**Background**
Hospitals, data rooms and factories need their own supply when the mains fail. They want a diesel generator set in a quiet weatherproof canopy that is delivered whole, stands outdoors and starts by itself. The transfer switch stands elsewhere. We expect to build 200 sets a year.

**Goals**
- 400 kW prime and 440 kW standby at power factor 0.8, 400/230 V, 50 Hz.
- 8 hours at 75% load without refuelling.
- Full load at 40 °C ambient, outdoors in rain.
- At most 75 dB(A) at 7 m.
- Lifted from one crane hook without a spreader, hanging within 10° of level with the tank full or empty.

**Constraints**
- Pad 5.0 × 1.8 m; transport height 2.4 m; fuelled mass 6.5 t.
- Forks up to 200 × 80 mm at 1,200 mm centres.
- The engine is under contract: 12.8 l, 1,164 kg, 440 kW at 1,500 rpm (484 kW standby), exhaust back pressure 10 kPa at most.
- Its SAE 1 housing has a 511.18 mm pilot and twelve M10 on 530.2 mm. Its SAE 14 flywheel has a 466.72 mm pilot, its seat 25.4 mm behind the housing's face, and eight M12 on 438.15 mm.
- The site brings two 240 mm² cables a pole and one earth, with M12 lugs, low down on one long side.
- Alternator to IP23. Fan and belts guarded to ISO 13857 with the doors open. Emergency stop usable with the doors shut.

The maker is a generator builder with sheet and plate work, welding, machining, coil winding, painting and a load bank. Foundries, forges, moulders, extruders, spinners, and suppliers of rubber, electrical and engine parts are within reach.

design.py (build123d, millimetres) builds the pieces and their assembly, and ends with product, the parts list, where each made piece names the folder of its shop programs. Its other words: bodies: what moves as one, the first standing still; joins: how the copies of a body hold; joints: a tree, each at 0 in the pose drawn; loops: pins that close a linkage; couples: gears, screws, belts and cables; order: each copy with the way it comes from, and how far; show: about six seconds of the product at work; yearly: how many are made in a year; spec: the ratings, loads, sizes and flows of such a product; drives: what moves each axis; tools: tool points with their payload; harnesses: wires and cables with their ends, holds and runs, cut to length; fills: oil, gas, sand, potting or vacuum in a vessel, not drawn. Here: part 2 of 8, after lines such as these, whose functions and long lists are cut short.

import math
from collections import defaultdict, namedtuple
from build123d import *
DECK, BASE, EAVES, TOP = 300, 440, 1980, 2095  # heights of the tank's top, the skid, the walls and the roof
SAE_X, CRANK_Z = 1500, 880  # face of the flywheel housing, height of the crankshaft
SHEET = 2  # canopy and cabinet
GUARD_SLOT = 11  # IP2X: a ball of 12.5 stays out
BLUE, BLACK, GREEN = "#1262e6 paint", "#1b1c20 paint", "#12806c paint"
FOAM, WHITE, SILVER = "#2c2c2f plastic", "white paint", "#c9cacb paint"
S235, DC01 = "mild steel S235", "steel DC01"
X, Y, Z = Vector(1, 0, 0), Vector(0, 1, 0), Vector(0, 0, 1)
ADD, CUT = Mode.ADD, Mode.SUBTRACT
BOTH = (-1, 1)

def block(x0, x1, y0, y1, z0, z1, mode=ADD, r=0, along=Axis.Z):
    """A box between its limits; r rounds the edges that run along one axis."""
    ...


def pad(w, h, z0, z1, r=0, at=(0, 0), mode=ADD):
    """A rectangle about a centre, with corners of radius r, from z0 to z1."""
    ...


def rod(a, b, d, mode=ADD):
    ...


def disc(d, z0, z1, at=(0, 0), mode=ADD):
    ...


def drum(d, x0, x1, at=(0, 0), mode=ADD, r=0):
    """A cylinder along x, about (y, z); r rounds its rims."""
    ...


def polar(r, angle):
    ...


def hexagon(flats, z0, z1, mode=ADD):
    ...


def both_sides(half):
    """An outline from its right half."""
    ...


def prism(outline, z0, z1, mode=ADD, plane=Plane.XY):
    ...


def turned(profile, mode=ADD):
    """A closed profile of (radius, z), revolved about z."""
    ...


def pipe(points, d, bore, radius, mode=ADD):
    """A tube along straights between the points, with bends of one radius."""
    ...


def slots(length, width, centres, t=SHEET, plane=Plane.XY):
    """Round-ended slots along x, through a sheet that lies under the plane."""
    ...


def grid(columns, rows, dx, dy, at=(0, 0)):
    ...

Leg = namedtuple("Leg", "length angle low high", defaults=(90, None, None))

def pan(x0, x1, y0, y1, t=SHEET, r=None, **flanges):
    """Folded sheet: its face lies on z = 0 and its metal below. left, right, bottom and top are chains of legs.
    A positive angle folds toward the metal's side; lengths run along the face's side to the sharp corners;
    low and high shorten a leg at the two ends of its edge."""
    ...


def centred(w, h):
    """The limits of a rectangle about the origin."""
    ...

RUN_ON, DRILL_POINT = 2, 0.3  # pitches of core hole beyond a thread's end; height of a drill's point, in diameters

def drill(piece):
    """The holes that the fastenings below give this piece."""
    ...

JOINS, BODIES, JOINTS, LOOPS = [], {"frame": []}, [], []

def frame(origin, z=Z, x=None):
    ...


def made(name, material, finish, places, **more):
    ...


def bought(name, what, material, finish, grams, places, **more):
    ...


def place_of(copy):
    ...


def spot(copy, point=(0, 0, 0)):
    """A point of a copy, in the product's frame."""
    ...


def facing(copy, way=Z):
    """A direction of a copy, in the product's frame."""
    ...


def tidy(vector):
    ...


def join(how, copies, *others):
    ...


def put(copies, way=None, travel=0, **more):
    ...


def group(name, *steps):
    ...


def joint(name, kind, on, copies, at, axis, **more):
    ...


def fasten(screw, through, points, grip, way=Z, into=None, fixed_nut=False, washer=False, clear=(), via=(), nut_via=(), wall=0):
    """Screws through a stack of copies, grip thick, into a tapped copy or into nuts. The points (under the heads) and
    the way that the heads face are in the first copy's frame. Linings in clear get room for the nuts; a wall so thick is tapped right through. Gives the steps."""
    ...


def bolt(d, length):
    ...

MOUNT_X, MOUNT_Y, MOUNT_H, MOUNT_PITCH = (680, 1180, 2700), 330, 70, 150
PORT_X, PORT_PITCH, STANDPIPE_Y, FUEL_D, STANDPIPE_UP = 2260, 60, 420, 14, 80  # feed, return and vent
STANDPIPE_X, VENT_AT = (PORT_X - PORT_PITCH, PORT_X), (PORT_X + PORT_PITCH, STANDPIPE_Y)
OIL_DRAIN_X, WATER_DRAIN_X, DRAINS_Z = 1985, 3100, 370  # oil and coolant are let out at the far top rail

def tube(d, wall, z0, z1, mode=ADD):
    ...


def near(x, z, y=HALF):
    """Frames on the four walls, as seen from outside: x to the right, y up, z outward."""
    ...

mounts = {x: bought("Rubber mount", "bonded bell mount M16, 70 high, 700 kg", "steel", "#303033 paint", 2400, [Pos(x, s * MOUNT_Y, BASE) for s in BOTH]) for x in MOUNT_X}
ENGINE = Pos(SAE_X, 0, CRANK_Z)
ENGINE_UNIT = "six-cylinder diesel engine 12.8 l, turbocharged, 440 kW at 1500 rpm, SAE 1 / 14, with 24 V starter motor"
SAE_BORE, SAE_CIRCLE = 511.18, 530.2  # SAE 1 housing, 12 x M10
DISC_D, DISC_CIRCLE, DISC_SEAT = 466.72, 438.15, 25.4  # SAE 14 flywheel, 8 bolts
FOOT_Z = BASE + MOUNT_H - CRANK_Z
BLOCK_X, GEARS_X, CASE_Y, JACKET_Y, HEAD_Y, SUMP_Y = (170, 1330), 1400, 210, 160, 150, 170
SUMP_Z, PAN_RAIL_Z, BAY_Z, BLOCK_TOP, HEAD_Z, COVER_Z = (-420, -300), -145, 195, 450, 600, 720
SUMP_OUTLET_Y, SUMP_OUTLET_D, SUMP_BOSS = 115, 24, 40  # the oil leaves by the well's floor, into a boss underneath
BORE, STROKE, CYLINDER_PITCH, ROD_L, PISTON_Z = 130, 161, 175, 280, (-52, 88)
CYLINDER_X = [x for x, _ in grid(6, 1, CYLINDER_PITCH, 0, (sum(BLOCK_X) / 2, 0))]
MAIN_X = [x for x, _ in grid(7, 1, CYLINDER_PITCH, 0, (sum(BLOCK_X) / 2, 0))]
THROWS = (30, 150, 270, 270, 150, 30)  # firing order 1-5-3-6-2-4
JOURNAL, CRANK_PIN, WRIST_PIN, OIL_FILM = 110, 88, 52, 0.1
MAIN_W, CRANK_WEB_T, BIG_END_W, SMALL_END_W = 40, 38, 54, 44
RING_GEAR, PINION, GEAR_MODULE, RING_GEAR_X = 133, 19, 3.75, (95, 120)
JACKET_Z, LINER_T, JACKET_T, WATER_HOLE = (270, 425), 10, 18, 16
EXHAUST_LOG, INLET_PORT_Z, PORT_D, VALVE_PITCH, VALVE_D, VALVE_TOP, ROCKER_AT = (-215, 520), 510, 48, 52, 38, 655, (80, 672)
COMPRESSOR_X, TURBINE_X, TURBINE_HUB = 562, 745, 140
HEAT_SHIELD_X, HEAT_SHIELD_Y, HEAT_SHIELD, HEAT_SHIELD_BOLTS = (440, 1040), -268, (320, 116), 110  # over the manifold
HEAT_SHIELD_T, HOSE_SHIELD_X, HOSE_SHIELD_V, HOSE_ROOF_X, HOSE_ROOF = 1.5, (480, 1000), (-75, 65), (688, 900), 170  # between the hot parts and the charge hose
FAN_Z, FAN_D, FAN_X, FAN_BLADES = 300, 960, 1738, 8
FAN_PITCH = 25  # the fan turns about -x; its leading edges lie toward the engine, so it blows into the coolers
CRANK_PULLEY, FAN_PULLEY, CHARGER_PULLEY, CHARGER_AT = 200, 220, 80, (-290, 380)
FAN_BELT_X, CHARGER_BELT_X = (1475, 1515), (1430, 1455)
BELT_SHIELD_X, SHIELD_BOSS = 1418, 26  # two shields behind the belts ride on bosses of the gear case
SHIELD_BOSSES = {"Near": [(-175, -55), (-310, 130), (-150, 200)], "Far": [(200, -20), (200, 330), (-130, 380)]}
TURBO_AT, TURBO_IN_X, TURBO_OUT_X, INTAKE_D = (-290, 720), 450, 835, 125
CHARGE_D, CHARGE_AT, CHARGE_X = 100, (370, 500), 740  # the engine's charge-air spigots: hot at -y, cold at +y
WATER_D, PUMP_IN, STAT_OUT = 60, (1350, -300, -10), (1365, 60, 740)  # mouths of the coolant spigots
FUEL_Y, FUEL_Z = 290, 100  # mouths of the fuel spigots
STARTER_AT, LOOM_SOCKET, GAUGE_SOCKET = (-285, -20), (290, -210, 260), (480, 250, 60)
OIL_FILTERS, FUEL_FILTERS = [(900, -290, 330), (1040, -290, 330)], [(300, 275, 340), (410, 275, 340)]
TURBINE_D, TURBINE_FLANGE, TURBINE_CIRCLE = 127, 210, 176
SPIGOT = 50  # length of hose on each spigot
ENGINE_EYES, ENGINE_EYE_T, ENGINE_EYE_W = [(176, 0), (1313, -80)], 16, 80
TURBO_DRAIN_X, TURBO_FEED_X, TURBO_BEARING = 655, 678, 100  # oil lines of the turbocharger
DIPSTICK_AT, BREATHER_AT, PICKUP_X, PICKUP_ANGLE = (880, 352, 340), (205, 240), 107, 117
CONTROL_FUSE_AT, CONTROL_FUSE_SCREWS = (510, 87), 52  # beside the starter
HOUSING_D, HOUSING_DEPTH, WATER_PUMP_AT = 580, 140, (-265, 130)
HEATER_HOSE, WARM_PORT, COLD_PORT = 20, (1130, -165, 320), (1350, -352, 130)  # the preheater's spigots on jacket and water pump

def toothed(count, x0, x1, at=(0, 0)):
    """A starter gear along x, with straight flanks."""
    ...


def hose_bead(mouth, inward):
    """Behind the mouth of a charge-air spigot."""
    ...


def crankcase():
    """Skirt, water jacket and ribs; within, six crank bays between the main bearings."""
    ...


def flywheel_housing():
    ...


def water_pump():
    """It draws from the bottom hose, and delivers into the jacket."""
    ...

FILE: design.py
def make_engine_block():
    """The camshaft and the timing gears stay undrawn in the bought engine."""
    x1, flank = BLOCK_X[1], JACKET_Y - 30
    with BuildPart() as p:
        crankcase()
        flywheel_housing()
        prism([(-200, -130, 70), (200, -130, 70), (340, 130, 90), (340, 400, 110), (-200, 400, 90)], x1, GEARS_X, plane=Plane.YZ)  # gear case
        drum(120, GEARS_X, GEARS_X + 24, (0, FAN_Z))
        drum(50, GEARS_X, 1520, (0, FAN_Z))  # fan spindle
        water_pump()
        for at in sum(SHIELD_BOSSES.values(), []):
            drum(SHIELD_BOSS, GEARS_X, BELT_SHIELD_X - SHEET, at)
        for port, inward in ((WARM_PORT, 105), (COLD_PORT, 30)):
            with Locations(frame(port, -Y)):
                turned(about_axis([(18, -inward / 2), (18, 0), (HEATER_HOSE / 2, 0), (HEATER_HOSE / 2, SPIGOT + 2)]))
                disc(HEATER_HOSE - 6, -inward, SPIGOT + 2, mode=CUT)
        block(1270, 1380, CHARGER_AT[0] + 95, -flank, 345, 420)  # charging alternator's bracket
        block(420, 820, -195, -flank, 230, 390, r=30, along=Axis.Y)  # oil cooler
        block(835, 1105, -350, -flank, OIL_FILTERS[0][2], 385, r=25)
        block(245, 465, flank, 325, FUEL_FILTERS[0][2], 385, r=25)
        x, _, z = LOOM_SOCKET
        block(x - 30, x + 30, -JACKET_Y, -flank, z - 28, z + 28, r=8, along=Axis.Y)
        y, z = TURBO_AT[0], TURBO_AT[1] - TURBO_BEARING / 2
        pipe([(860, y, 380), (860, y, 430), (TURBO_FEED_X, y, 430), (TURBO_FEED_X, y, z)], 10, 0, 30)
        pipe([(TURBO_DRAIN_X, y, z), (TURBO_DRAIN_X, y, -60), (TURBO_DRAIN_X, 5 - CASE_Y, -60)], 22, 0, 50)
        x, y, z = DIPSTICK_AT
        pipe([(x, CASE_Y - 20, -70), (x, 250, -70), (x, y, 120), (x, y, z)], 12, 0, 40)
        strainer = (CYLINDER_X[2], 0, SUMP_Z[0] + 40)
        pipe([(MAIN_X[5], 0, PAN_RAIL_Z), (MAIN_X[5], 0, -230), (strainer[0], 0, -230), strainer], 32, 26, 60)  # the oil pump's pick-up
        disc(130, strainer[2] - 20, strainer[2], strainer[:2])
        drum(JOURNAL + OIL_FILM, 0, GEARS_X, mode=CUT)
        drill("Engine block")
    return p.part


def make_oil_sump():
    (x0, x1), (well, shallow), wall, rail = BLOCK_X, SUMP_Z, 5, PAN_RAIL_Z - 8

    def trough(inset):
        with BuildPart() as body:
            prism([(x0 + 40 + inset, PAN_RAIL_Z), (x0 + 55 + inset, well + inset, 60), (820, well + inset, 80), (960, shallow + inset, 80), (x1 - 50 - inset, shallow + inset, 60), (x1 - 40 - inset, PAN_RAIL_Z)],
                  inset - SUMP_Y, SUMP_Y - inset, plane=Plane.XZ)
            fillet([edge for side in body.faces().filter_by(Axis.Y) for edge in side.edges() if edge.center().Z < rail], 40 - inset)
        return body.part

    outside, inside = trough(0), trough(wall)
    x, z, bore = OIL_DRAIN_X - SAE_X, OIL_VALVE[1] - CRANK_Z, DRAIN_HOSE - 6
    with BuildPart() as p:
        add(outside)
        block(x0 + 15, x1 - 15, 6 - CASE_Y, CASE_Y - 6, rail, PAN_RAIL_Z, r=25)
        with Locations(*grid(10, 2, 118, SUMP_Y + CASE_Y - 4, ((x0 + x1) / 2, 0))):
            hexagon(16, rail - 8, rail)
        block(x - SUMP_BOSS / 2, x + SUMP_BOSS / 2, SUMP_OUTLET_Y - SUMP_BOSS / 2, SUMP_Y, z - SUMP_BOSS / 2, well + 55, r=10, along=Axis.Y)
        add(inside, mode=CUT)
        disc(SUMP_OUTLET_D, z - bore / 2, well + 2 * wall, (x, SUMP_OUTLET_Y), CUT)
        rod((x, SUMP_OUTLET_Y, z), (x, SUMP_Y, z), bore, CUT)
        drill("Oil sump")
    return p.part


def make_cylinder_head():
    """With inlet manifold, thermostat housing and lifting eyes."""
    x0, x1 = BLOCK_X
    valves = [at for x in CYLINDER_X for at in grid(2, 2, VALVE_PITCH, VALVE_PITCH, (x, 0))]
    elbow, gallery = [(590, 235, CHARGE_AT[1]), (590, *CHARGE_AT), (CHARGE_X, *CHARGE_AT)], (HEAD_Z - 48, HEAD_Z - 14)
    with BuildPart() as p:
        block(x0, x1, -HEAD_Y, HEAD_Y, BLOCK_TOP, HEAD_Z, r=20)
        block(240, 1260, HEAD_Y - 25, 250, BLOCK_TOP + 5, 565, r=25, along=Axis.X)
        pipe(elbow, CHARGE_D, 0, 80)
        hose_bead(elbow[-1], -X)
        block(x1 - 15, GEARS_X + 10, 0, 120, 470, 640, r=25)
        disc(WATER_D, 630, STAT_OUT[2], STAT_OUT[:2])
        for x, y in ENGINE_EYES:
            block(x, x + ENGINE_EYE_T, y - ENGINE_EYE_W / 2, y + ENGINE_EYE_W / 2, HEAD_Z - 40, COVER_Z + 45, r=35, along=Axis.X)
            drum(ENGINE_EYE_W / 2, x, x + ENGINE_EYE_T, (y, COVER_Z + 5), CUT)
        block(250, 1250, HEAD_Y, 242, BLOCK_TOP + 13, 557, CUT, 17, Axis.X)
        pipe(elbow, CHARGE_D - 30, 0, 80, CUT)
        block(x0 + 30, x1 - 25, -115, 115, *gallery, CUT, 20)  # the coolant's way from the jacket to the top hose
        block(x1 - 50, STAT_OUT[0], STAT_OUT[1] - 22, STAT_OUT[1] + 22, *gallery, CUT)
        disc(WATER_D - 10, gallery[0], STAT_OUT[2], STAT_OUT[:2], CUT)
        with Locations(*[(x, 0) for x in MAIN_X[1:-1]]):
            disc(WATER_HOLE, BLOCK_TOP, gallery[0], mode=CUT)
        with Locations(*valves):
            disc(VALVE_D, BLOCK_TOP + 6, INLET_PORT_Z, mode=CUT)
        with Locations(*[(x, 0) for x in CYLINDER_X]):
            for s, z in zip(BOTH, (EXHAUST_LOG[1], INLET_PORT_Z)):
                rod((0, s * 14, z), (0, s * (HEAD_Y + 1), z), PORT_D, CUT)
            disc(22, gallery[0], HEAD_Z + 35)  # injector
        with Locations(*valves):  # stem, spring and retainer
            turned(about_axis([(12, BLOCK_TOP + 6), (4.5, BLOCK_TOP + 18), (4.5, HEAD_Z), (17, HEAD_Z), (17, VALVE_TOP - 10), (4.5, VALVE_TOP - 6), (4.5, VALVE_TOP)]))
    return p.part


def make_rocker_gear():
    """The shaft on its pedestals; each rocker bears on a bridge over two valves."""
    y, z = ROCKER_AT
    with BuildPart() as p:
        drum(26, MAIN_X[0], MAIN_X[-1], ROCKER_AT)
        with Locations(*[(x, y) for x in MAIN_X]):
            prism(both_sides([(28, HEAD_Z), (20, z + 20, 18)]), -14, 14, plane=Plane.YZ)
        with Locations(*[(x, 0) for x in CYLINDER_X]):
            for s in BOTH:
                tip = s * VALVE_PITCH / 2
                pad(VALVE_PITCH + 16, 14, VALVE_TOP, VALVE_TOP + 10, 5, (0, tip))
                prism([(tip - 6, VALVE_TOP + 10), (tip + 6, VALVE_TOP + 10), (tip + 8, z - 2), (y - 30, z - 2), (y - 10, z - 20), (y + 42, z - 8), (y + 42, z + 8), (y, z + 22), (tip - 6, z + 8)], s * 6, s * 24, plane=Plane.YZ)
    return p.part


def make_valve_cover():
    x0, x1, half, wall = BLOCK_X[0] + 30, BLOCK_X[1] - 20, HEAD_Y - 15, 5
    with BuildPart() as p:
        block(x0, x1, -half, half, HEAD_Z, COVER_Z, r=40)
        fillet(p.edges().group_by(Axis.Z)[-1], 25)
        offset(amount=-wall, openings=p.faces().sort_by(Axis.Z)[0])
        disc(70, COVER_Z, COVER_Z + 30, (480, 40))  # oil filler
        with Locations(*grid(6, 2, CYLINDER_PITCH, 190, (sum(BLOCK_X) / 2, 0))):
            hexagon(16, COVER_Z, COVER_Z + 8)
    return p.part


def make_breather_pipe():
    x, y = BREATHER_AT
    with BuildPart() as p:
        pipe([(260, 135, 660), (260, y, 660), (x, y, HEAD_Z), (x, y, -220)], 25, 19, 30)
    return p.part


def make_dipstick():
    with BuildPart() as p:
        disc(16, 0, 20)
        rod((0, -4, 38), (0, 4, 38), 44)
        rod((0, -4, 38), (0, 4, 38), 30, CUT)
    return p.part


def make_crankshaft():
    """With flywheel, ring gear, damper and pulley."""
    inner = BIG_END_W / 2 + OIL_FILM
    web = both_sides([(54, STROKE / 2 + 54, 48), (74, 0, 60), (120, -62, 10), (62, -126, 130)])
    with BuildPart() as p:
        drum(490, 15, RING_GEAR_X[1])
        toothed(RING_GEAR, *RING_GEAR_X)
        drum(200, RING_GEAR_X[1], HOUSING_DEPTH - 0.2)
        drum(JOURNAL, RING_GEAR_X[1], GEARS_X + 10)
        with Locations(*[Pos(x, 0, 0) * Rot(angle, 0, 0) for x, angle in zip(CYLINDER_X, THROWS)]):
            drum(JOURNAL + 2, -inner, inner, mode=CUT)
            for s in BOTH:
                prism(web, s * inner, s * (inner + CRANK_WEB_T), plane=Plane.YZ)
            drum(CRANK_PIN, -inner, inner, (0, STROKE / 2))
        drum(160, GEARS_X + 0.2, GEARS_X + 24)
        drum(320, GEARS_X + 24, 1460)
        drum(CRANK_PULLEY, 1460, 1530)
        drum(DISC_D, 15, DISC_SEAT, mode=CUT)
        drum(260, 15, 60, mode=CUT)
        drill("Crankshaft")
    return p.part


def make_connecting_rod():
    big, small = BIG_END_W / 2, SMALL_END_W / 2
    with BuildPart() as p:
        prism(both_sides([(48, 30), (25, 90, 80), (20, ROD_L - 20)]), -16, 16, plane=Plane.YZ)
        for s in BOTH:  # the shank is an I
            block(s * 5, s * 16, -13, 13, 75, ROD_L - 50, CUT, 12, Axis.X)
        drum(CRANK_PIN + 34, -big, big)
        block(-big, big, -66, 66, -36, 36, r=12)
        drum(WRIST_PIN + 24, -small, small, (0, ROD_L))
        drum(CRANK_PIN + OIL_FILM, -big, big, mode=CUT)
        drum(WRIST_PIN + OIL_FILM, -small, small, (0, ROD_L), CUT)
    return p.part


def make_piston():
    """About its pin; the bowl in its crown gives 16 to 1."""
    (skirt, crown), r, gap = PISTON_Z, (BORE - OIL_FILM) / 2, SMALL_END_W / 2 + OIL_FILM
    with BuildPart() as p:
        turned([(0, 0), (r - 8, 0), (r - 6, skirt), (r, skirt), (r, crown), (44, crown), (46, crown - 26, 9), (0, crown - 10)])
        for z in (crown - 18, crown - 30, crown - 42):  # ring grooves
            tube(BORE, 1, z, z + 4, CUT)
        drum(WRIST_PIN + 22, -50, 50)
        block(-gap, gap, -48, 48, skirt, crown - 42, CUT)
        drum(WRIST_PIN, -gap, gap)
    return p.part


def volute(x, circle, start, way, radii, mode=ADD):
    """A scroll round the turbocharger's axis, which narrows from its mouth at the angle start."""
    sections = []
    for k in range(12):
        angle, r = start + way * 30 * k, radii[0] + (radii[1] - radii[0]) * k / 11
        centre = Vector(x, *TURBO_AT) + Vector(0, *polar(circle, angle))
        sections.append(Wire.make_circle(r, Plane(centre, Vector(0, *polar(-1, angle)), Vector(0, *polar(1, angle + 90)))))
    add(Solid.make_loft(sections), mode=mode)


def make_exhaust_manifold():
    """With the turbine's housing and its outlet flange."""
    (y, z), axis = EXHAUST_LOG, TURBO_AT[1]
    log = [(CYLINDER_X[0], -HEAD_Y, z), (CYLINDER_X[0], y, z), (CYLINDER_X[-1], y, z), (CYLINDER_X[-1], -HEAD_Y, z)]
    with BuildPart() as p:
        drum(TURBINE_HUB, 695, TURBO_OUT_X, TURBO_AT)
        disc(96, axis - 8, axis + 6, (TURBINE_X, y))
        volute(TURBINE_X, y - TURBO_AT[0], 0, 1, (42, 22))
        disc(72, z, axis - 8, (TURBINE_X, y))
        pad(120, 100, z + 62, z + 90, 14, (TURBINE_X, y))
        pipe(log, 80, 0, 48)
        with Locations(*[(x, 0, z) for x in CYLINDER_X]):
            block(-62, 62, -HEAD_Y - 14, -HEAD_Y, -44, 44, r=25, along=Axis.Y)
        for x in CYLINDER_X[1:-1]:
            rod((x, -HEAD_Y - 5, z), (x, y, z), PORT_D + 16)
        for x in [centre + s * HEAT_SHIELD_BOLTS / 2 for centre in HEAT_SHIELD_X for s in BOTH]:
            rod((x, y, z), (x, HEAT_SHIELD_Y, z), 22)
        drum(TURBO_BEARING, 620, 700, TURBO_AT)
        drum(TURBINE_FLANGE, TURBO_OUT_X - 18, TURBO_OUT_X, TURBO_AT)
        pipe(log, 64, 0, 48, CUT)
        for x in CYLINDER_X[1:-1]:
            rod((x, -HEAD_Y, z), (x, y, z), PORT_D, CUT)
        disc(58, z, axis, (TURBINE_X, y), CUT)
        drum(115, 710, TURBO_OUT_X, TURBO_AT, CUT)
        drill("Exhaust manifold")
    return p.part


def make_turbine_blanket():
    with BuildPart() as p:
        with Locations(frame((0, *TURBO_AT), X, Z)):
            turned([(TURBINE_HUB / 2, 795), (120, 795, 25), (120, 690), (134, 690), (134, 809, 39), (TURBINE_HUB / 2, 809)])
        block(680, 820, -450, 0, TURBO_AT[1] + 20, 900, Mode.INTERSECT)
    return p.part


def make_heat_shield():
    with BuildPart() as p:
        pan(*centred(*HEAT_SHIELD), HEAT_SHIELD_T, bottom=[Leg(45, 45)], top=[Leg(90)])
        drill("Heat shield")
    return p.part


def make_hose_shield():
    """It bridges the two heat shields behind the hose, and roofs it under the turbine."""
    (x0, x1), (roof0, roof1) = HOSE_SHIELD_X, HOSE_ROOF_X
    with BuildPart() as p:
        pan(x0, x1, *HOSE_SHIELD_V, HEAT_SHIELD_T, top=[Leg(HOSE_ROOF, -90, roof0 - x0, x1 - roof1)])
        drill("Hose shield")
    return p.part


def make_turbo_compressor():
    y, z, axis = -CHARGE_AT[0], CHARGE_AT[1], TURBO_AT[1]
    elbow = [(COMPRESSOR_X, y, axis - 8), (COMPRESSOR_X, y, z), (CHARGE_X, y, z)]
    with BuildPart() as p:
        drum(170, 505, 620, TURBO_AT)
        disc(CHARGE_D + 10, axis - 16, axis + 6, (COMPRESSOR_X, y))
        volute(COMPRESSOR_X, TURBO_AT[0] - y, 180, -1, (CHARGE_D / 2, 26))
        drum(INTAKE_D, TURBO_IN_X, 510, TURBO_AT)
        pipe(elbow, CHARGE_D, 0, 80)
        hose_bead(elbow[-1], -X)
        drum(INTAKE_D - 12, TURBO_IN_X, 605, TURBO_AT, CUT)
        pipe(elbow, CHARGE_D - 16, 0, 80, CUT)
    return p.part


def make_starter():
    """Its pinion rests clear of the ring gear."""
    with BuildPart() as p:
        with Locations(frame((0, *STARTER_AT), X)):
            turned(about_axis([(16, RING_GEAR_X[1] + 4), (16, BLOCK_X[0]), (72, BLOCK_X[0]), (72, 184), (54, 190), (58, 270), (64, 275), (64, 470), (60, 472), (60, 512), (54, 520)]))
        toothed(PINION, RING_GEAR_X[1] + 4, RING_GEAR_X[1] + 28, STARTER_AT)
        drum(72, 200, 390, (STARTER_AT[0], STARTER_AT[1] + 92), r=6)  # solenoid
        block(205, 255, STARTER_AT[0] - 24, STARTER_AT[0] + 24, STARTER_AT[1], STARTER_AT[1] + 92, r=8)  # its lever's housing
        drill("Starter")
    return p.part


def make_injection_pump():
    """With governor actuator, feed pump and the six injection lines."""
    with BuildPart() as p:
        block(650, 1150, CASE_Y, 330, 150, 340, r=20, along=Axis.X)
        block(520, 650, 215, 335, 170, 320, r=25, along=Axis.X)
        drum(100, 1150, BLOCK_X[1], (272, 230))
        for x in STANDPIPE_X:
            disc(FUEL_D, FUEL_Z, 155, (x - SAE_X, FUEL_Y))
        for k, x in enumerate(CYLINDER_X):
            start, y, z = 725 + 70 * k, 225 + 14 * k, 440 - 9 * k
            disc(22, 335, 362, (start, y + 8))
            pipe([(start, y + 8, 355), (start, y + 8, z), (x, 190, z), (x, 160, z)], 7, 0, 14)
        pipe([(680, 325, 190), (680, 350, 190), (680, 350, 362), (420, 350, 362), (420, 325, 362)], 10, 0, 16)  # to the filters, and back
        pipe([(465, 285, 362), (690, 285, 362), (690, 285, 335)], 10, 0, 16)
    return p.part


def make_engine_loom():
    """The engine's own wiring in conduit, with its senders for oil pressure, coolant temperature and speed, and its two sockets."""
    x, y, z = LOOM_SOCKET
    with BuildPart() as p:
        block(x - 25, x + 25, y, -160, z - 22, z + 22, r=5, along=Axis.Y)
        pipe([(x, -195, z), (x, -195, 190), (1160, -195, 190), (1160, *CHARGER_AT), (1210, *CHARGER_AT)], 14, 0, 28)
        pipe([(x, -180, z), (x, -180, 330), (161, -180, 330), (161, 200, 330), (161, 200, 310), (480, 200, 230), (480, 270, 230), (520, 270, 230)], 12, 0, 9)  # to the actuator
        pipe([(340, -195, 190), (340, STARTER_AT[0], 190), (340, STARTER_AT[0], STARTER_AT[1] + 128)], 9, 0, 35)
        pipe([(615, -195, 190), (615, -245, 190), (615, -245, 95)], 7, 0, 25)
        rod((615, -CASE_Y, 90), (615, -265, 90), 40)
        pipe([(161, -80, 330), (161, -80, 400), (140, -80, 450), (140, -80, 500)], 7, 0, 25)
        drum(24, 125, BLOCK_X[0], (-80, 500))
        foot, head, turn = [(PICKUP_X, *polar(HOUSING_D / 2 + out, PICKUP_ANGLE)) for out in (0, 35, 80)]  # the governor's pickup, over the ring gear
        rod(foot, head, 22)
        pipe([foot, turn, (161, turn[1] + 20, 330)], 7, 0, 20)
        x, y, z = GAUGE_SOCKET
        pipe([(x, 235, 230), (x, 235, z)], 7, 0, 0)
        block(x - 14, x + 14, CASE_Y, y, z - 14, z + 14, r=4, along=Axis.Y)
    return p.part


def make_control_fuse():
    with BuildPart() as p:
        pad(CONTROL_FUSE_SCREWS + 14, 16, 0, 3, 6)
        pad(36, 30, 0, 24, 4)
        pad(30, 16, 24, 40, 4)  # cap
        drill("Control fuse")
    return p.part


def spin_on(d, length):
    with BuildPart() as p:
        disc(d, -length, 0)
        fillet(p.edges().sort_by(Axis.Z)[0], 15)
        disc(d + 4, -14, -6)
    return p.part


def make_oil_filter():
    return spin_on(118, 260)


def make_fuel_filter():
    return spin_on(94, 190)


def make_charging_alternator():
    with BuildPart() as p:
        drum(170, 1210, 1415, CHARGER_AT, r=20)
        drum(176, 1295, 1335, CHARGER_AT)
        with Locations(frame((0, *CHARGER_AT), X)), PolarLocations(85, 16):  # vents
            for x in (1238, 1350):
                block(-10, 10, -6, 6, x, x + 40, CUT)
        block(1260, 1360, CHARGER_AT[0], CHARGER_AT[0] + 95, 350, 410)
        drum(20.1, 1340, 1415, CHARGER_AT, CUT)
        drill("Charging alternator")
    return p.part


def make_charger_pulley():
    with BuildPart() as p:
        drum(20, 1340.2, 1430)
        drum(CHARGER_PULLEY + 10, CHARGER_BELT_X[0] - 5, CHARGER_BELT_X[1] + 5)
        with Locations(frame((0, 0, 0), X)):
            tube(CHARGER_PULLEY + 12, 6, CHARGER_BELT_X[0] - 1, CHARGER_BELT_X[1] + 1, CUT)
    return p.part


def make_engine_fan():
    """Pusher fan with its spacer and pulley."""
    with BuildPart() as p:
        drum(FAN_PULLEY, GEARS_X + 24.2, 1530)
        drum(100, 1530, FAN_X)
        drum(300, FAN_X - 48, FAN_X + 48)
        with Locations(*[Pos(FAN_X, 0, 0) * Rot(360 * k / FAN_BLADES, 0, 0) * Rot(0, 0, FAN_PITCH) for k in range(FAN_BLADES)]):
            prism(both_sides([(48, 130), (100, 400, 200), (90, FAN_D / 2 - 8, 30)]), -3, 3, plane=Plane.YZ)
        drum(50.1, GEARS_X, 1520.2, mode=CUT)
    return p.part


def belt(a, da, b, db, span, thick=5):
    """An endless ribbed belt round two pulleys, given by centre (y, z) and diameter."""
    a, b = Vector(span[0], *a), Vector(span[0], *b)
    u = (b - a).normalized()
    lean = (da - db) / 2 / (b - a).length
    sides = [u * lean + X.cross(u) * s * math.sqrt(1 - lean**2) for s in BOTH]

    def loop(ra, rb):
        arcs = [Edge.make_three_point_arc(c + sides[0] * r, c + u * way * r, c + sides[1] * r) for c, r, way in ((a, ra, -1), (b, rb, 1))]
        return Wire([*arcs, *[Edge.make_line(a + n * ra, b + n * rb) for n in sides]])

    with BuildPart() as p:
        add(Solid.extrude(Face(loop(da / 2 + thick, db / 2 + thick)), X * (span[1] - span[0])))
        add(Solid.extrude(Face(loop(da / 2, db / 2)), X * (span[1] - span[0])), mode=CUT)
    return p.part


def make_fan_belt():
    return belt((0, 0), CRANK_PULLEY, (0, FAN_Z), FAN_PULLEY, FAN_BELT_X)


def make_charger_belt():
    return belt((0, FAN_Z), FAN_PULLEY, CHARGER_AT, CHARGER_PULLEY, CHARGER_BELT_X)


ENGINE_FOOT_W, ENGINE_FOOT_H, ENGINE_FOOT_REACH, FOOT_T = 200, 430, 180, 10
GUSSET_W, GUSSET_H, GUSSET_TOE, GUSSET_SNIPE, GUSSET_X = 160, 400, 20, 16, 85


def make_engine_foot():
    with BuildPart() as p:
        pan(-ENGINE_FOOT_W / 2, ENGINE_FOOT_W / 2, 0, ENGINE_FOOT_H, FOOT_T, bottom=[Leg(ENGINE_FOOT_REACH)])
        drill("Engine foot")
    return p.part


def make_foot_gusset():
    with BuildPart() as p:
        prism([(GUSSET_SNIPE, 0), (GUSSET_W, 0), (GUSSET_W, GUSSET_TOE), (GUSSET_TOE, GUSSET_H), (0, GUSSET_H), (0, GUSSET_SNIPE)], -FOOT_T / 2, FOOT_T / 2)
    return p.part


def engine_part(name, material, finish, kg, places=ENGINE):
    return bought(name, ENGINE_UNIT, material, finish, round(1000 * kg), places)


def crank_train(number, x, angle):
    """One cylinder's rod and piston, where its throw puts them."""
    z, y = polar(STROKE / 2, -angle)
    big, small = Vector(x, y, z), Vector(x, 0, z + math.sqrt(ROD_L**2 - y**2))
    con_rod, piston = engine_part("Connecting rod", "steel", "steel", 5, ENGINE * frame(big, small - big, X)), engine_part("Piston", "aluminium", "aluminium", 3.5, ENGINE * Pos(small))
    joint(f"rod {number}", "hinge", "crankshaft", con_rod, spot(con_rod), X)
    joint(f"piston {number}", "slide", "frame", piston, spot(piston), Z, range=[round(ROD_L + s * STROKE / 2 - small.Z, 2) for s in BOTH], holds_by="load")
    LOOPS.append({"between": [f"rod {number}", f"piston {number}"], "at": tidy(spot(piston)), "axis": tidy(X)})
    return con_rod, piston


engine = engine_part("Engine block", "cast iron", GREEN, 500)  # the parts of the engine weigh 1164 kg together
cylinder_head, sump = engine_part("Cylinder head", "cast iron", GREEN, 185), engine_part("Oil sump", "aluminium", GREEN, 15)
rocker_gear, blanket = engine_part("Rocker gear", "steel", "steel", 17.5), engine_part("Turbine blanket", "glass fibre felt", "#dcdad2 plastic", 0.5)
crankshaft = engine_part("Crankshaft", "steel", "blackened steel", 255)
joint("crankshaft", "hinge", "frame", crankshaft, spot(crankshaft), -X)
crank_trains = [crank_train(k + 1, x, angle) for k, (x, angle) in enumerate(zip(reversed(CYLINDER_X), THROWS))]
valve_cover = engine_part("Valve cover", "aluminium", GREEN, 14)
manifold = engine_part("Exhaust manifold", "cast iron", "#6b5650 paint", 34)
compressor = engine_part("Turbo compressor", "aluminium", GREEN, 9)
starter = engine_part("Starter", "steel", BLACK, 17)
injection_pump = engine_part("Injection pump", "aluminium", GREEN, 30)
engine_loom = engine_part("Engine loom", "PA6 with copper", "black plastic", 1.7)
breather, dipstick = engine_part("Breather pipe", "PA6", "black plastic", 0.25), engine_part("Dipstick", "steel", "#f2b81c paint", 0.05, ENGINE * Pos(DIPSTICK_AT))
charger = engine_part("Charging alternator", "aluminium", "aluminium", 8)
charger_pulley = engine_part("Charger pulley", "steel", "zinc steel", 1.4, ENGINE * Pos(0, *CHARGER_AT))
fan = engine_part("Engine fan", "PA6-GF30", "black plastic", 18, ENGINE * Pos(0, 0, FAN_Z))
filters = [engine_part("Oil filter", "steel", WHITE, 2, [ENGINE * Pos(p) for p in OIL_FILTERS]), engine_part("Fuel filter", "steel", WHITE, 1, [ENGINE * Pos(p) for p in FUEL_FILTERS])]
fan_belt, charger_belt = engine_part("Fan belt", "rubber", "black rubber", 0.4), engine_part("Charger belt", "rubber", "black rubber", 0.2)
heat_shields = made("Heat shield", "stainless steel 304", "stainless steel", [ENGINE * near(x, EXHAUST_LOG[1], HEAT_SHIELD_T - HEAT_SHIELD_Y) for x in HEAT_SHIELD_X])
hose_shield = made("Hose shield", "stainless steel 304", "stainless steel", ENGINE * near(0, EXHAUST_LOG[1], 2 * HEAT_SHIELD_T - HEAT_SHIELD_Y))
control_fuse = bought("Control fuse", "sealed fuse holder with leads and blade fuse 10 A 32 V", "PA6", "black plastic", 35, ENGINE * near(*CONTROL_FUSE_AT, CASE_Y))
engine_feet = made("Engine foot", S235, BLACK, [frame((MOUNT_X[2], s * CASE_Y, BASE + MOUNT_H), Y * -s, X * s) for s in BOTH])
gussets = [made("Foot gusset", S235, BLACK, [place_of(f) * frame((s * GUSSET_X, FOOT_T, -FOOT_T), X, -Z) for s in BOTH]) for f in engine_feet]
for foot, its in zip(engine_feet, gussets):
    join("weld", foot, its)

ENGINE_STEPS = [
    group("engine",
          put([engine, crankshaft, crank_trains, sump, cylinder_head, rocker_gear, valve_cover, manifold, blanket, compressor, starter, injection_pump,
               engine_loom, breather, dipstick, charger, charger_pulley, fan, filters, fan_belt, charger_belt]),
          [put(its, way, 700) for way, its in zip((-X, -Y), heat_shields)], put(hose_shield, path=[tidy(Y * -2), tidy(X * 200), tidy(Z * 30), tidy(X * 60), tidy(Y * -300)]),
          [fasten(bolt(8, 16), its, [(s * HEAT_SHIELD_BOLTS / 2, 0, 0)], HEAT_SHIELD_T, into=manifold) for s, its in zip(BOTH, heat_shields)],
          [fasten(bolt(8, 16), [hose_shield, its], [(x - s * HEAT_SHIELD_BOLTS / 2, 0, 0)], 2 * HEAT_SHIELD_T, into=manifold) for s, x, its in zip(BOTH, HEAT_SHIELD_X, heat_shields)],
          put(control_fuse, -Y, 300), fasten(("Pan screw", 5, 10), control_fuse, [(*at, 3) for at in grid(2, 1, CONTROL_FUSE_SCREWS, 0)], 3, into=engine),
          [[group(f"engine foot {k + 1}", put(f), put(gussets[k], Z, 450)), put(f"@engine foot {k + 1}", facing(f, -Z), 400),
            fasten(bolt(16, 40), f, [(*at, -FOOT_T) for at in grid(2, 2, 90, 100, (0, 340))], FOOT_T, -Z, into=engine)] for k, f in enumerate(engine_feet)]),
    put("@engine", Z, 800),
    [fasten(bolt(16, 40), f, [(0, FOOT_T, CASE_Y - MOUNT_Y)], FOOT_T, Y, into=m) for f, m in zip(engine_feet, mounts[MOUNT_X[2]])],
]

# ================================================================ Alternator: single bearing, brushless, four poles
AXIAL = frame((SAE_X, 0, CRANK_Z), X, Y)  # z along the shaft from the SAE face, y up
CORE_Z, STATOR_D, STATOR_BORE, AIR_GAP = (-810, -370), 630, 420, 2.5  # the yoke carries 1.5 T
SLOTS, SLOT_W, SLOT_R = 48, 14, (213, 255)  # 2/3 pitch, 8 conductors a slot, 4 paths: 16 turns a phase at 0.85 T
SHELL_D, SHELL_T, FRAME_Z, RING_D, RING_T, RING_CIRCLE = 686, 8, (-990, -210), 750, 25, 718
SHELL_BORE = SHELL_D - 2 * SHELL_T
BAR_W, BAR_T, BAR_R, BARS, BAR_Z = 30, 25, 309.6, 6, (CORE_Z[0] - 15, CORE_Z[1] + 15)  # bars between core and shell; cooling air passes between them
CORE_FIT = STATOR_D + 0.1  # the welded frame is bored in one setting: bars for the core, rings for the spigots
CRADLE_W, CRADLE_L, CRADLE_H = 140, 780, 115
POLE_W, SHOE_W, SHOE_R, YOKE = 140, 230, 165, 200
COIL_R, COIL_BUILD, COIL_BEND = (112, 165), 40, 10
EXCITER_BUILD, EXCITER_BEND, ARMATURE_HEAD = 15, 2, 30
EXCITER_AMPS = 3  # in the exciter's field at full load
DAMPER_D, DAMPER_R, DAMPER_AT, DAMPER_T = 12, 188, (-48, 0, 48), 6
DAMPER_Z = (CORE_Z[0] - DAMPER_T, CORE_Z[1] + DAMPER_T)
WEDGE_L, WEDGE_SIDE = 280, [(COIL_R[0], POLE_W / 2 + COIL_BUILD), (SHOE_R, POLE_W / 2 + COIL_BUILD), (SHOE_R, SHOE_W / 2 + 3)]
WEDGE = [*WEDGE_SIDE, *[(y, x) for x, y in reversed(WEDGE_SIDE)]]  # it props two field coils, and bears under their poles' shoes
WEDGE_DUCT = [(116, 116), (158, 116), (116, 158)]  # cooling air passes through it
CORE_SEAT, FAN_SEAT, HUB_SEAT, EXCITER_SEAT, SHRINK = 130, 120, 110, 70, 0.08  # the seats are larger than their bores by the shrink fit
BLOWER_Z, BLOWER_D, BLOWER_T, BLOWER_BLADES, BLADE_R = (-180, -90), 600, 10, 13, (190, 294)
GUIDE_Z, GUIDE_DEPTH, GUIDE_BEND = BLOWER_Z[0] - 5, 51, 6  # the air guide parts the fan's suction from its discharge; the rotor passes its eye
GUIDE_EYE, GUIDE_CONE, GUIDE_RIM = 215, (296, 310), SHELL_BORE / 2 - 0.5
GUIDE_LUGS, GUIDE_LUG, GUIDE_LUG_R = 3, 16, BAR_R + BAR_T - 8
DISCS, DISC_T, HUB_D, HUB_CIRCLE, HUB_PILOT = 4, 1.5, 220, 172, 130
HUB_FACE, HUB_END, HUB_NECK, HUB_STEP = DISC_SEAT - DISCS * DISC_T, DISC_SEAT + 5, 170, -25
HUB_BACK = [(HUB_NECK / 2 - 2, BLOWER_Z[1]), (HUB_NECK / 2, BLOWER_Z[1] + 2), (HUB_NECK / 2, HUB_STEP - 3), (HUB_NECK / 2 + 3, HUB_STEP), (HUB_D / 2 - 2, HUB_STEP), (HUB_D / 2, HUB_STEP + 2)]
HUB_FRONT = [(HUB_D / 2, HUB_FACE - 1), (HUB_D / 2 - 1, HUB_FACE), (HUB_PILOT / 2 - 0.1, HUB_FACE), (HUB_PILOT / 2 - 0.1, HUB_END - 1), (HUB_PILOT / 2 - 1.1, HUB_END)]
Key = namedtuple("Key", "wide high long z floor")  # DIN 6885 A; its seat's middle along the shaft, and its floor from the axis
HUB_KEY, FAN_KEY, KEY_PLAY = Key(28, 16, 90, -38, HUB_SEAT / 2 - 10), Key(32, 18, 70, sum(BLOWER_Z) / 2, FAN_SEAT / 2 - 11), (0.04, 0.4)
BEARING_BORE, BEARING_D, BEARING_B, BEARING_Z = 80, 170, 39, -1025  # 6316; it floats, as the crankshaft locates the rotor
SHIELD_T = 20
SHIELD_Z = FRAME_Z[0] - SHIELD_T
EXCITER_Z, EXCITER_D, EXCITER_YOKE, EXCITER_CIRCLE, ARMATURE_D, EXCITER_POLES = (-1130, -1070), 380, 300, 340, 220, 8
ARMATURE_SLOTS, ARMATURE_SLOT_W, ARMATURE_SLOT_R = 24, 10, (79, 107)
SHAFT_END, CARRIER_T, SINK_T, DIODE_R, LEAD_BORE, LEAD_EXIT, LEAD_SLANT = -1170, 12, 10, 76, 16, -1010, 30
ARMATURE_LEADS = {56: (10, 92), 0: (-10, 92), -56: (10, -92)}  # each diode's angle, and where its phase passes the carrier
COWL_D, COWL_Z, COWL_CIRCLE = 640, -1240, 670
SCREEN_Z, SCREEN_T, SCREEN_ARC, SCREEN_SCREWS = (-176, -16), 1.5, 152, (-70, 70)
BOX_X, BOX_HALF, BOX_Z = (-960, -520), 290, (215, 620)  # terminal box, in the engine's frame
BOX_FLANGE, BOX_SCREW_IN, BOX_SCREW_Y, BOX_BOLT_DOWN = 30, 17, 220, 340
PHASE_PITCH, BUS_W, BUS_T = 70, 40, 10  # 400 mm2 of copper for 722 A
PHASES = [(k - 1.5) * PHASE_PITCH for k in range(4)]  # L1, L2, L3, N
BOARD_X, BOARD_Z, BOARD_T, BOARD_RAIL_Y = -805, 450, 20, 175
LINK_X, LINK_L, LINK_BOLTS, LINK_TAP, LINK_EARTH = -860, 220, (20, 90), 137, 164
STAR_BOSS_X, STAR_BOSS_ANGLE = -580, 52  # on the shell, within the terminal box
TAP_FUSE_D, TAP_FUSE_X, TAP_FUSE_AT, TAP_FUSE_TAG = 20, (-40, 15), (-42, 7), 3
LEAD_T, LEAD_FOOT, LEAD_PALM, LEAD_TOE = 6, 290, (-55, 20), 50  # leads from the winding to the links
LEAD_H = BOARD_Z + BOARD_T + BUS_T + LEAD_T - LEAD_FOOT
LUG_PALM, LUG_BARREL, LUG_BORE, LUG_REACH = 7, 28, 21.5, 80
CABLE_D, CABLE_ROWS = 26.5, BUS_T + LUG_BARREL  # a phase has two cables, one above the other
ENTRY_W, ENTRY_H, ENTRY_T, ENTRY_PLATE = 280, 96, 6, (340, 126)  # one window for all phases, closed by an insulating plate
CIRCLIP_T, CIRCLIP_GROOVE, CIRCLIP_SLOT, CIRCLIP_LUG, CIRCLIP_GAP = 2.5, 76.5, 2.65, 8.6, 9.3  # DIN 471, 80 x 2.5
CORD, CORD_Z = 3, BEARING_Z + BEARING_B / 2  # an O-ring keeps the bearing's outer ring from creeping
SHAFT_NECK, LEAD_IN, RELIEF, RELIEF_W = 96, 4, 0.5, 4  # between bearing and poles; lead-in and relief of the ground seats
SEATS = [(EXCITER_SEAT + SHRINK, SHAFT_END, EXCITER_Z[1]), (BEARING_BORE + 0.02, BEARING_Z - 13, BEARING_Z + BEARING_B), (CORE_SEAT + SHRINK, CORE_Z[0] - 20, CORE_Z[1]),
         (FAN_SEAT + SHRINK, BLOWER_Z[1], BLOWER_Z[0]), (HUB_SEAT + SHRINK, 15, BLOWER_Z[1])]  # diameter, free end, shoulder
LEAD_BORE_END, LEAD_MOUTH = LEAD_EXIT + 20, (0, 60, LEAD_EXIT + 60 / math.tan(math.radians(LEAD_SLANT)))
LEAD_WINDOW_ARC, LEAD_WINDOW_Z, SLING_EYE, SLING_EYE_T, SLING_HOLE = 54, (-945, -830), 100, 15, 44
REAR_EYE_W, REAR_EYE_T, REAR_EYE_FOOT, REAR_EYE_HOLE = 230, 10, (325, 368), 425  # heights over the shaft; the centre of gravity lies between the two eyes
SLOT_MOUTH, HEAD_R, HEAD_STRAIGHT, HEAD_OVERHANG = 4, (212, 278), 20, 110  # the stator's slots and end windings
SCREEN_SLOTS, SCREEN_SLOT_W, SCREEN_FIRST, SCREEN_STEP, SCREEN_RIM = 27, 8, 8, 2, 15  # in each half; their angles from the middle
INLET_R, SPOKES, SPOKE_W = (208, 300), 6, 60  # air inlets of the end shield
EXCITER_POLE_W, EXCITER_SHOE_W, EXCITER_COIL_R, CARRIER_D, SINK_R, SINK_ARC = 40, 62, (120, 144), 210, (48, 100), 150
DAMPER_STRAP, CLAMP_RING_T, COWL_FLANGE_T = (24, 122), 10, 3
COWL_SCREWS = (60, 120, 240, 300)  # degrees, between the end shield's bolts
STOCK = 5  # on the castings' machined faces

Casting = namedtuple("Casting", "raw outside bore recesses")  # profiles of (radius, z): as cast, with draft and fillets, and as turned


def ring_section(r0, r1, z0, z1):
    return [(r0, z0), (r1, z0), (r1, z1), (r0, z1)]


def about_axis(profile):
    return [(0, profile[0][1]), *profile, (0, profile[-1][1])]


def turn_casting(casting):
    turned(about_axis(casting.outside), Mode.INTERSECT)
    for profile in ([about_axis(casting.bore)] if casting.bore else []) + casting.recesses:
        turned(profile, CUT)


def sector(r0, r1, arc, z0, z1, mode=ADD):
    """Part of a ring, about the x axis's direction."""
    section = Face(Wire.make_polygon([(r0, 0, z0), (r1, 0, z0), (r1, 0, z1), (r0, 0, z1)]))
    add(Solid.revolve(section, arc, Axis.Z).rotate(Axis.Z, -arc / 2), mode=mode)


def make_stator_shell():
    with BuildPart() as p:
        tube(SHELL_D, SHELL_T, FRAME_Z[0] + RING_T, FRAME_Z[1] - RING_T)
        with Locations(Rot(0, 0, 90)):  # the leads rise into the terminal box
            sector(300, 360, LEAD_WINDOW_ARC, *LEAD_WINDOW_Z, CUT)
    return p.part


def make_frame_ring():
    with BuildPart() as p:
        tube(RING_D, (RING_D - SHELL_BORE) / 2, -RING_T, 0)
        drill("Frame ring")
    return p.part


def make_stator_bar():
    """The core enters over its mitred end, and stops at the end of the bore."""
    with BuildPart() as p:
        prism([(BAR_R, BAR_Z[0]), (BAR_R + BAR_T, BAR_Z[0]), (BAR_R + BAR_T, BAR_Z[1] + BAR_T / 2), (BAR_R, BAR_Z[1] - BAR_T / 2)], -BAR_W / 2, BAR_W / 2, plane=Plane.XZ)
        disc(CORE_FIT, CORE_Z[0], FRAME_Z[1], mode=CUT)
    return p.part


def make_alternator_cradle():
    with BuildPart() as p:
        pan(-CRADLE_W / 2, CRADLE_W / 2, -CRADLE_L / 2, CRADLE_L / 2, FOOT_T, left=[Leg(CRADLE_H)], right=[Leg(CRADLE_H)])
        drum(SHELL_D, -CRADLE_W, CRADLE_W, (0, FOOT_Z), CUT)
        drill("Alternator cradle")
    return p.part


def make_alternator_eye():
    r, half = SLING_EYE / 2, SLING_EYE_T / 2
    with BuildPart() as p:
        block(-r, r, 0, r, -half, half)
        disc(SLING_EYE, -half, half, (0, r))
        disc(SLING_HOLE, -half, half, (0, r + 2), CUT)
    return p.part


def make_rear_eye():
    """It shares the end shield's two upper bolts."""
    half, (low, high) = REAR_EYE_W / 2, REAR_EYE_FOOT
    with BuildPart() as p:
        prism(both_sides([(half, low, 5), (half, high, 10), (36, REAR_EYE_HOLE + SLING_EYE / 2, 45)]), -REAR_EYE_T, 0)
        disc(SLING_HOLE, -REAR_EYE_T, 0, (0, REAR_EYE_HOLE), CUT)
        drill("Rear eye")
    return p.part


def guide_profile():
    """The face that lies on the mandrel, from the eye to the rim, and back along the face toward the fan."""
    (root, lip), tight, wide = GUIDE_CONE, GUIDE_BEND, GUIDE_BEND + SHEET
    shift = SHEET * math.tan(math.atan2(GUIDE_DEPTH, lip - root) / 2)
    return [(GUIDE_EYE, 0), (root, 0, tight), (lip, GUIDE_DEPTH, wide), (GUIDE_RIM, GUIDE_DEPTH),
            (GUIDE_RIM, GUIDE_DEPTH - SHEET), (lip + shift, GUIDE_DEPTH - SHEET, tight), (root + shift, -SHEET, wide), (GUIDE_EYE, -SHEET)]


def make_air_guide():
    """The blades run 5 from it, so that the fan draws behind the core and between the poles."""
    with BuildPart() as p:
        turned(guide_profile())
        drill("Air guide")
    return p.part


def make_air_guide_lug():
    with BuildPart() as p:
        pad(GUIDE_LUG, BAR_W, -GUIDE_LUG, 0)
        drill("Air guide lug")
    return p.part


def make_stator_core():
    with BuildPart() as p:
        with BuildSketch(Plane.XY.offset(CORE_Z[0])):
            Circle(STATOR_D / 2)
            Circle(STATOR_BORE / 2, mode=CUT)
            with PolarLocations(sum(SLOT_R) / 2, SLOTS):
                Rectangle(SLOT_R[1] - SLOT_R[0], SLOT_W, mode=CUT)
            with PolarLocations(STATOR_BORE / 2, SLOTS):
                Rectangle(10, SLOT_MOUTH, mode=CUT)
        extrude(amount=CORE_Z[1] - CORE_Z[0])
    return p.part


def slot_winding(count, width, radii, span, heads, straight, overhang):
    """Conductors in the slots, and the end winding as a ring at each end."""
    with BuildPart() as p:
        for z, way in zip(span, BOTH):
            tube(2 * heads[1], heads[1] - heads[0], z + way * straight, z + way * overhang)
        fillet(p.edges().group_by(Axis.Z)[0] + p.edges().group_by(Axis.Z)[-1], (heads[1] - heads[0]) / 3)
        with PolarLocations(0, count):
            block(*radii, -width / 2, width / 2, span[0] - straight, span[1] + straight)
    return p.part


def make_stator_winding():
    with BuildPart() as p:
        add(slot_winding(SLOTS, SLOT_W, SLOT_R, CORE_Z, HEAD_R, HEAD_STRAIGHT, HEAD_OVERHANG))
        block(PHASES[0] - BUS_W / 2, PHASES[-1] + BUS_W / 2, 230, LEAD_FOOT, CORE_Z[0] - 85, CORE_Z[0] - 30)  # the phases' ends and the star point
    return p.part


SAE_SPIGOT, FRAME_SPIGOT, SPIGOT_L, ADAPTOR_SEAT = SAE_BORE / 2 - 0.05, SHELL_BORE / 2 - 0.05, 8, -16  # SAE 1 adaptor; each spigot is 0.1 under its bore
ADAPTOR_PARTING = FRAME_Z[1] + SHIELD_T - 5


def adaptor_casting():
    z0, z1, barrel, rim = FRAME_Z[1], FRAME_Z[1] + SHIELD_T, SHELL_D / 2, RING_D / 2
    return Casting(
        [(244, 6 + STOCK), (261, 6 + STOCK), (262, STOCK, 3), (barrel + STOCK, STOCK), (barrel + STOCK + 4, z1 + STOCK, 6), (rim + STOCK - 1, z1 + STOCK), (rim + STOCK, ADAPTOR_PARTING), (rim + STOCK - 1, z0 - STOCK),
         (341, z0 - STOCK, 3), (340, z0 - SPIGOT_L - STOCK), (327, z0 - SPIGOT_L - STOCK), (323, ADAPTOR_SEAT - STOCK, 6), (245, ADAPTOR_SEAT - STOCK)],
        [(FRAME_SPIGOT - 1, z0 - SPIGOT_L), (FRAME_SPIGOT, z0 - SPIGOT_L + 2), (FRAME_SPIGOT, z0), (rim, z0), (rim, z1), (barrel + 2, z1), (barrel, z1 + 2), (barrel, 0), (SAE_SPIGOT, 0), (SAE_SPIGOT, 5), (SAE_SPIGOT - 0.5, 6)],
        [], [[(240, ADAPTOR_SEAT), (282, ADAPTOR_SEAT), (292, ADAPTOR_SEAT - STOCK - 1), (240, ADAPTOR_SEAT - STOCK - 1)]])


def adaptor_windows(mode=CUT):
    """Air outlets, and the way to the coupling's bolts."""
    with Locations(*[Rot(0, 0, side + s * 34) for side in (0, 180) for s in BOTH]):
        block(270, RING_D / 2, -155, 155, SCREEN_Z[0] + 10, SCREEN_Z[1] - 14, mode, 20, Axis.X)


def make_drive_adaptor():
    casting = adaptor_casting()
    with BuildPart() as p:
        turned(casting.raw)
        adaptor_windows()
        turn_casting(casting)
        drill("Drive adaptor")
    return p.part


def make_outlet_screen():
    with BuildPart() as p:
        sector(SHELL_D / 2, SHELL_D / 2 + SCREEN_T, SCREEN_ARC, *SCREEN_Z)
        with Locations(*[Rot(0, 0, s * (SCREEN_FIRST + SCREEN_STEP * k)) for s in BOTH for k in range(SCREEN_SLOTS)]):  # too narrow for a finger
            block(330, 350, -SCREEN_SLOT_W / 2, SCREEN_SLOT_W / 2, SCREEN_Z[0] + SCREEN_RIM, SCREEN_Z[1] - SCREEN_RIM, CUT)
        drill("Outlet screen")
    return p.part


SHIELD_WEB = (SHIELD_Z + 2, FRAME_Z[0] - 2)


def shield_casting():
    (back, front), face, rim, seat = SHIELD_WEB, FRAME_Z[0], RING_D / 2, BEARING_D / 2
    boss, register = (BEARING_Z - 8, BEARING_Z + BEARING_B + 8), EXCITER_Z[1] - 4
    return Casting(
        [(seat - STOCK, boss[1] + STOCK), (112, boss[1] + STOCK), (113, front, 6), (319, front, 4), (320, face + SPIGOT_L + STOCK), (340, face + SPIGOT_L + STOCK), (341, face + STOCK, 3),
         (rim + STOCK - 1, face + STOCK), (rim + STOCK, front), (rim + STOCK - 1, SHIELD_Z - STOCK), (314, SHIELD_Z - STOCK), (307, back, 3), (198, back, 6), (196, register - STOCK), (154, register - STOCK), (152, back, 6),
         (113, back, 6), (112, boss[0], 3), (seat - STOCK, boss[0]), (seat - STOCK - 1.5, front)],
        [(rim, register), (rim, face), (FRAME_SPIGOT, face), (FRAME_SPIGOT, face + SPIGOT_L - 2), (FRAME_SPIGOT - 3, boss[1])],
        [(seat, boss[0] - 1), (seat, boss[1] - 3), (seat + 1, boss[1])],
        [ring_section(300, rim, face + SPIGOT_L, boss[1] + STOCK), ring_section(300, rim + 10, SHIELD_Z - 2 * STOCK, SHIELD_Z), ring_section(140, EXCITER_D / 2 + 0.1, register - 1, EXCITER_Z[1]),
         ring_section(seat - 1, seat + 0.8 * CORD, CORD_Z - 2, CORD_Z + 2)])


def shield_windows():
    """Air inlets between six spokes."""
    with BuildSketch(Plane.XY.offset(SHIELD_WEB[0])) as inlets:
        Circle(INLET_R[1])
        Circle(INLET_R[0], mode=CUT)
        with PolarLocations(sum(INLET_R) / 2, SPOKES):
            Rectangle(2 * SPOKE_W, SPOKE_W, mode=CUT)
        fillet(inlets.vertices(), 15)
    extrude(inlets.sketch, amount=SHIELD_WEB[1] - SHIELD_WEB[0], taper=2, mode=CUT)


def make_end_shield():
    casting = shield_casting()
    with BuildPart() as p:
        turned(casting.raw)
        shield_windows()
        turn_casting(casting)
        drill("End shield")
    return p.part


def make_bearing_o_ring():
    with BuildPart() as p:
        Torus((BEARING_D + CORD) / 2, CORD / 2)
    return p.part


def make_shaft_circlip():
    inner, across = CIRCLIP_GROOVE / 2, CIRCLIP_GAP / 2 + 3
    with BuildPart() as p:
        with BuildSketch():
            with Locations((0, 1.5)):  # it thins toward its lugs
                Circle(inner + 5.9)
            Rectangle(CIRCLIP_GAP + 12, inner + CIRCLIP_LUG, align=(Align.CENTER, Align.MAX))
            Circle(inner, mode=CUT)
            Rectangle(CIRCLIP_GAP, 2 * inner, align=(Align.CENTER, Align.MAX), mode=CUT)
            with Locations(*[(s * across, 4 - inner - CIRCLIP_LUG) for s in BOTH]):
                Circle(1.5, mode=CUT)
        extrude(amount=CIRCLIP_T)
    return p.part


def make_cowl_band():
    with BuildPart() as p:
        tube(COWL_D, SHEET, COWL_Z + SHEET, SHIELD_Z - 3)
    return p.part


def make_cowl_flange():
    with BuildPart() as p:
        tube(COWL_CIRCLE + 20, (COWL_CIRCLE + 30 - COWL_D) / 2, -COWL_FLANGE_T, 0)
        block(-COWL_D / 2, COWL_D / 2, REAR_EYE_FOOT[0] - 1, RING_D / 2, -COWL_FLANGE_T, 0, CUT)  # clears the rear eye
        drill("Cowl flange")
    return p.part


def make_cowl_grille():
    with BuildPart() as p:
        disc(COWL_D, -SHEET, 0)
        slots(120, GUARD_SLOT, [c for c in grid(4, 29, 135, 19) if math.hypot(abs(c[0]) + 60, c[1]) < COWL_D / 2 - 15])
    return p.part


def key_shape(key, mode=ADD):
    with BuildSketch(Plane((0, key.floor, key.z), Z, Y)) as outline:
        SlotOverall(key.long, key.wide)
    extrude(outline.sketch, amount=key.high, mode=mode)


def keyway_size(key):
    """Width, and reach from the axis."""
    return key.wide + KEY_PLAY[0], key.floor + key.high + KEY_PLAY[1]


def keyway(key, z0, z1):
    wide, reach = keyway_size(key)
    block(-wide / 2, wide / 2, 0, reach, z0, z1, CUT)


def shaft_profile(stock=0):
    """Each seat has a lead-in at its free end and a relief at its shoulder; stock is left on it for grinding."""
    def seat(d, free, shoulder):
        r, way = d / 2, 1 if shoulder > free else -1
        return [(r - 1, free), (r + stock, free + way * LEAD_IN * (1 + stock)), (r + stock, shoulder - way * RELIEF_W), (r - RELIEF, shoulder - way * RELIEF_W), (r - RELIEF, shoulder)][::way]

    def plain(d, z0, z1):
        return [(d / 2, z0), (d / 2, z1)]

    exciter, bearing, core, fan, hub = [seat(*its) for its in SEATS]
    return [*exciter, (bearing[0][0], EXCITER_Z[1]), *bearing, *plain(SHAFT_NECK, bearing[-1][1], core[0][1]), *core,
            *plain(150, CORE_Z[1], CORE_Z[1] + 30), *plain(135, CORE_Z[1] + 30, BLOWER_Z[0]), *fan, *hub]


CIRCLIP_SEAT = ring_section(CIRCLIP_GROOVE / 2, BEARING_BORE / 2 + 1, BEARING_Z - CIRCLIP_SLOT, BEARING_Z)


def make_rotor_shaft():
    with BuildPart() as p:
        turned(about_axis(shaft_profile()))
        turned(CIRCLIP_SEAT, CUT)
        for key in (HUB_KEY, FAN_KEY):
            key_shape(key, CUT)
        turned([(0, SHAFT_END), (LEAD_BORE / 2, SHAFT_END), (LEAD_BORE / 2, LEAD_BORE_END), (0, LEAD_BORE_END + DRILL_POINT * LEAD_BORE)], CUT)  # the field's leads pass under the bearing, and leave on a slant
        rod((0, 0, LEAD_EXIT), LEAD_MOUTH, LEAD_BORE - 1, CUT)
        drill("Rotor shaft")
    return p.part


def make_key(key):
    with BuildPart() as p:
        key_shape(key)
    return p.part
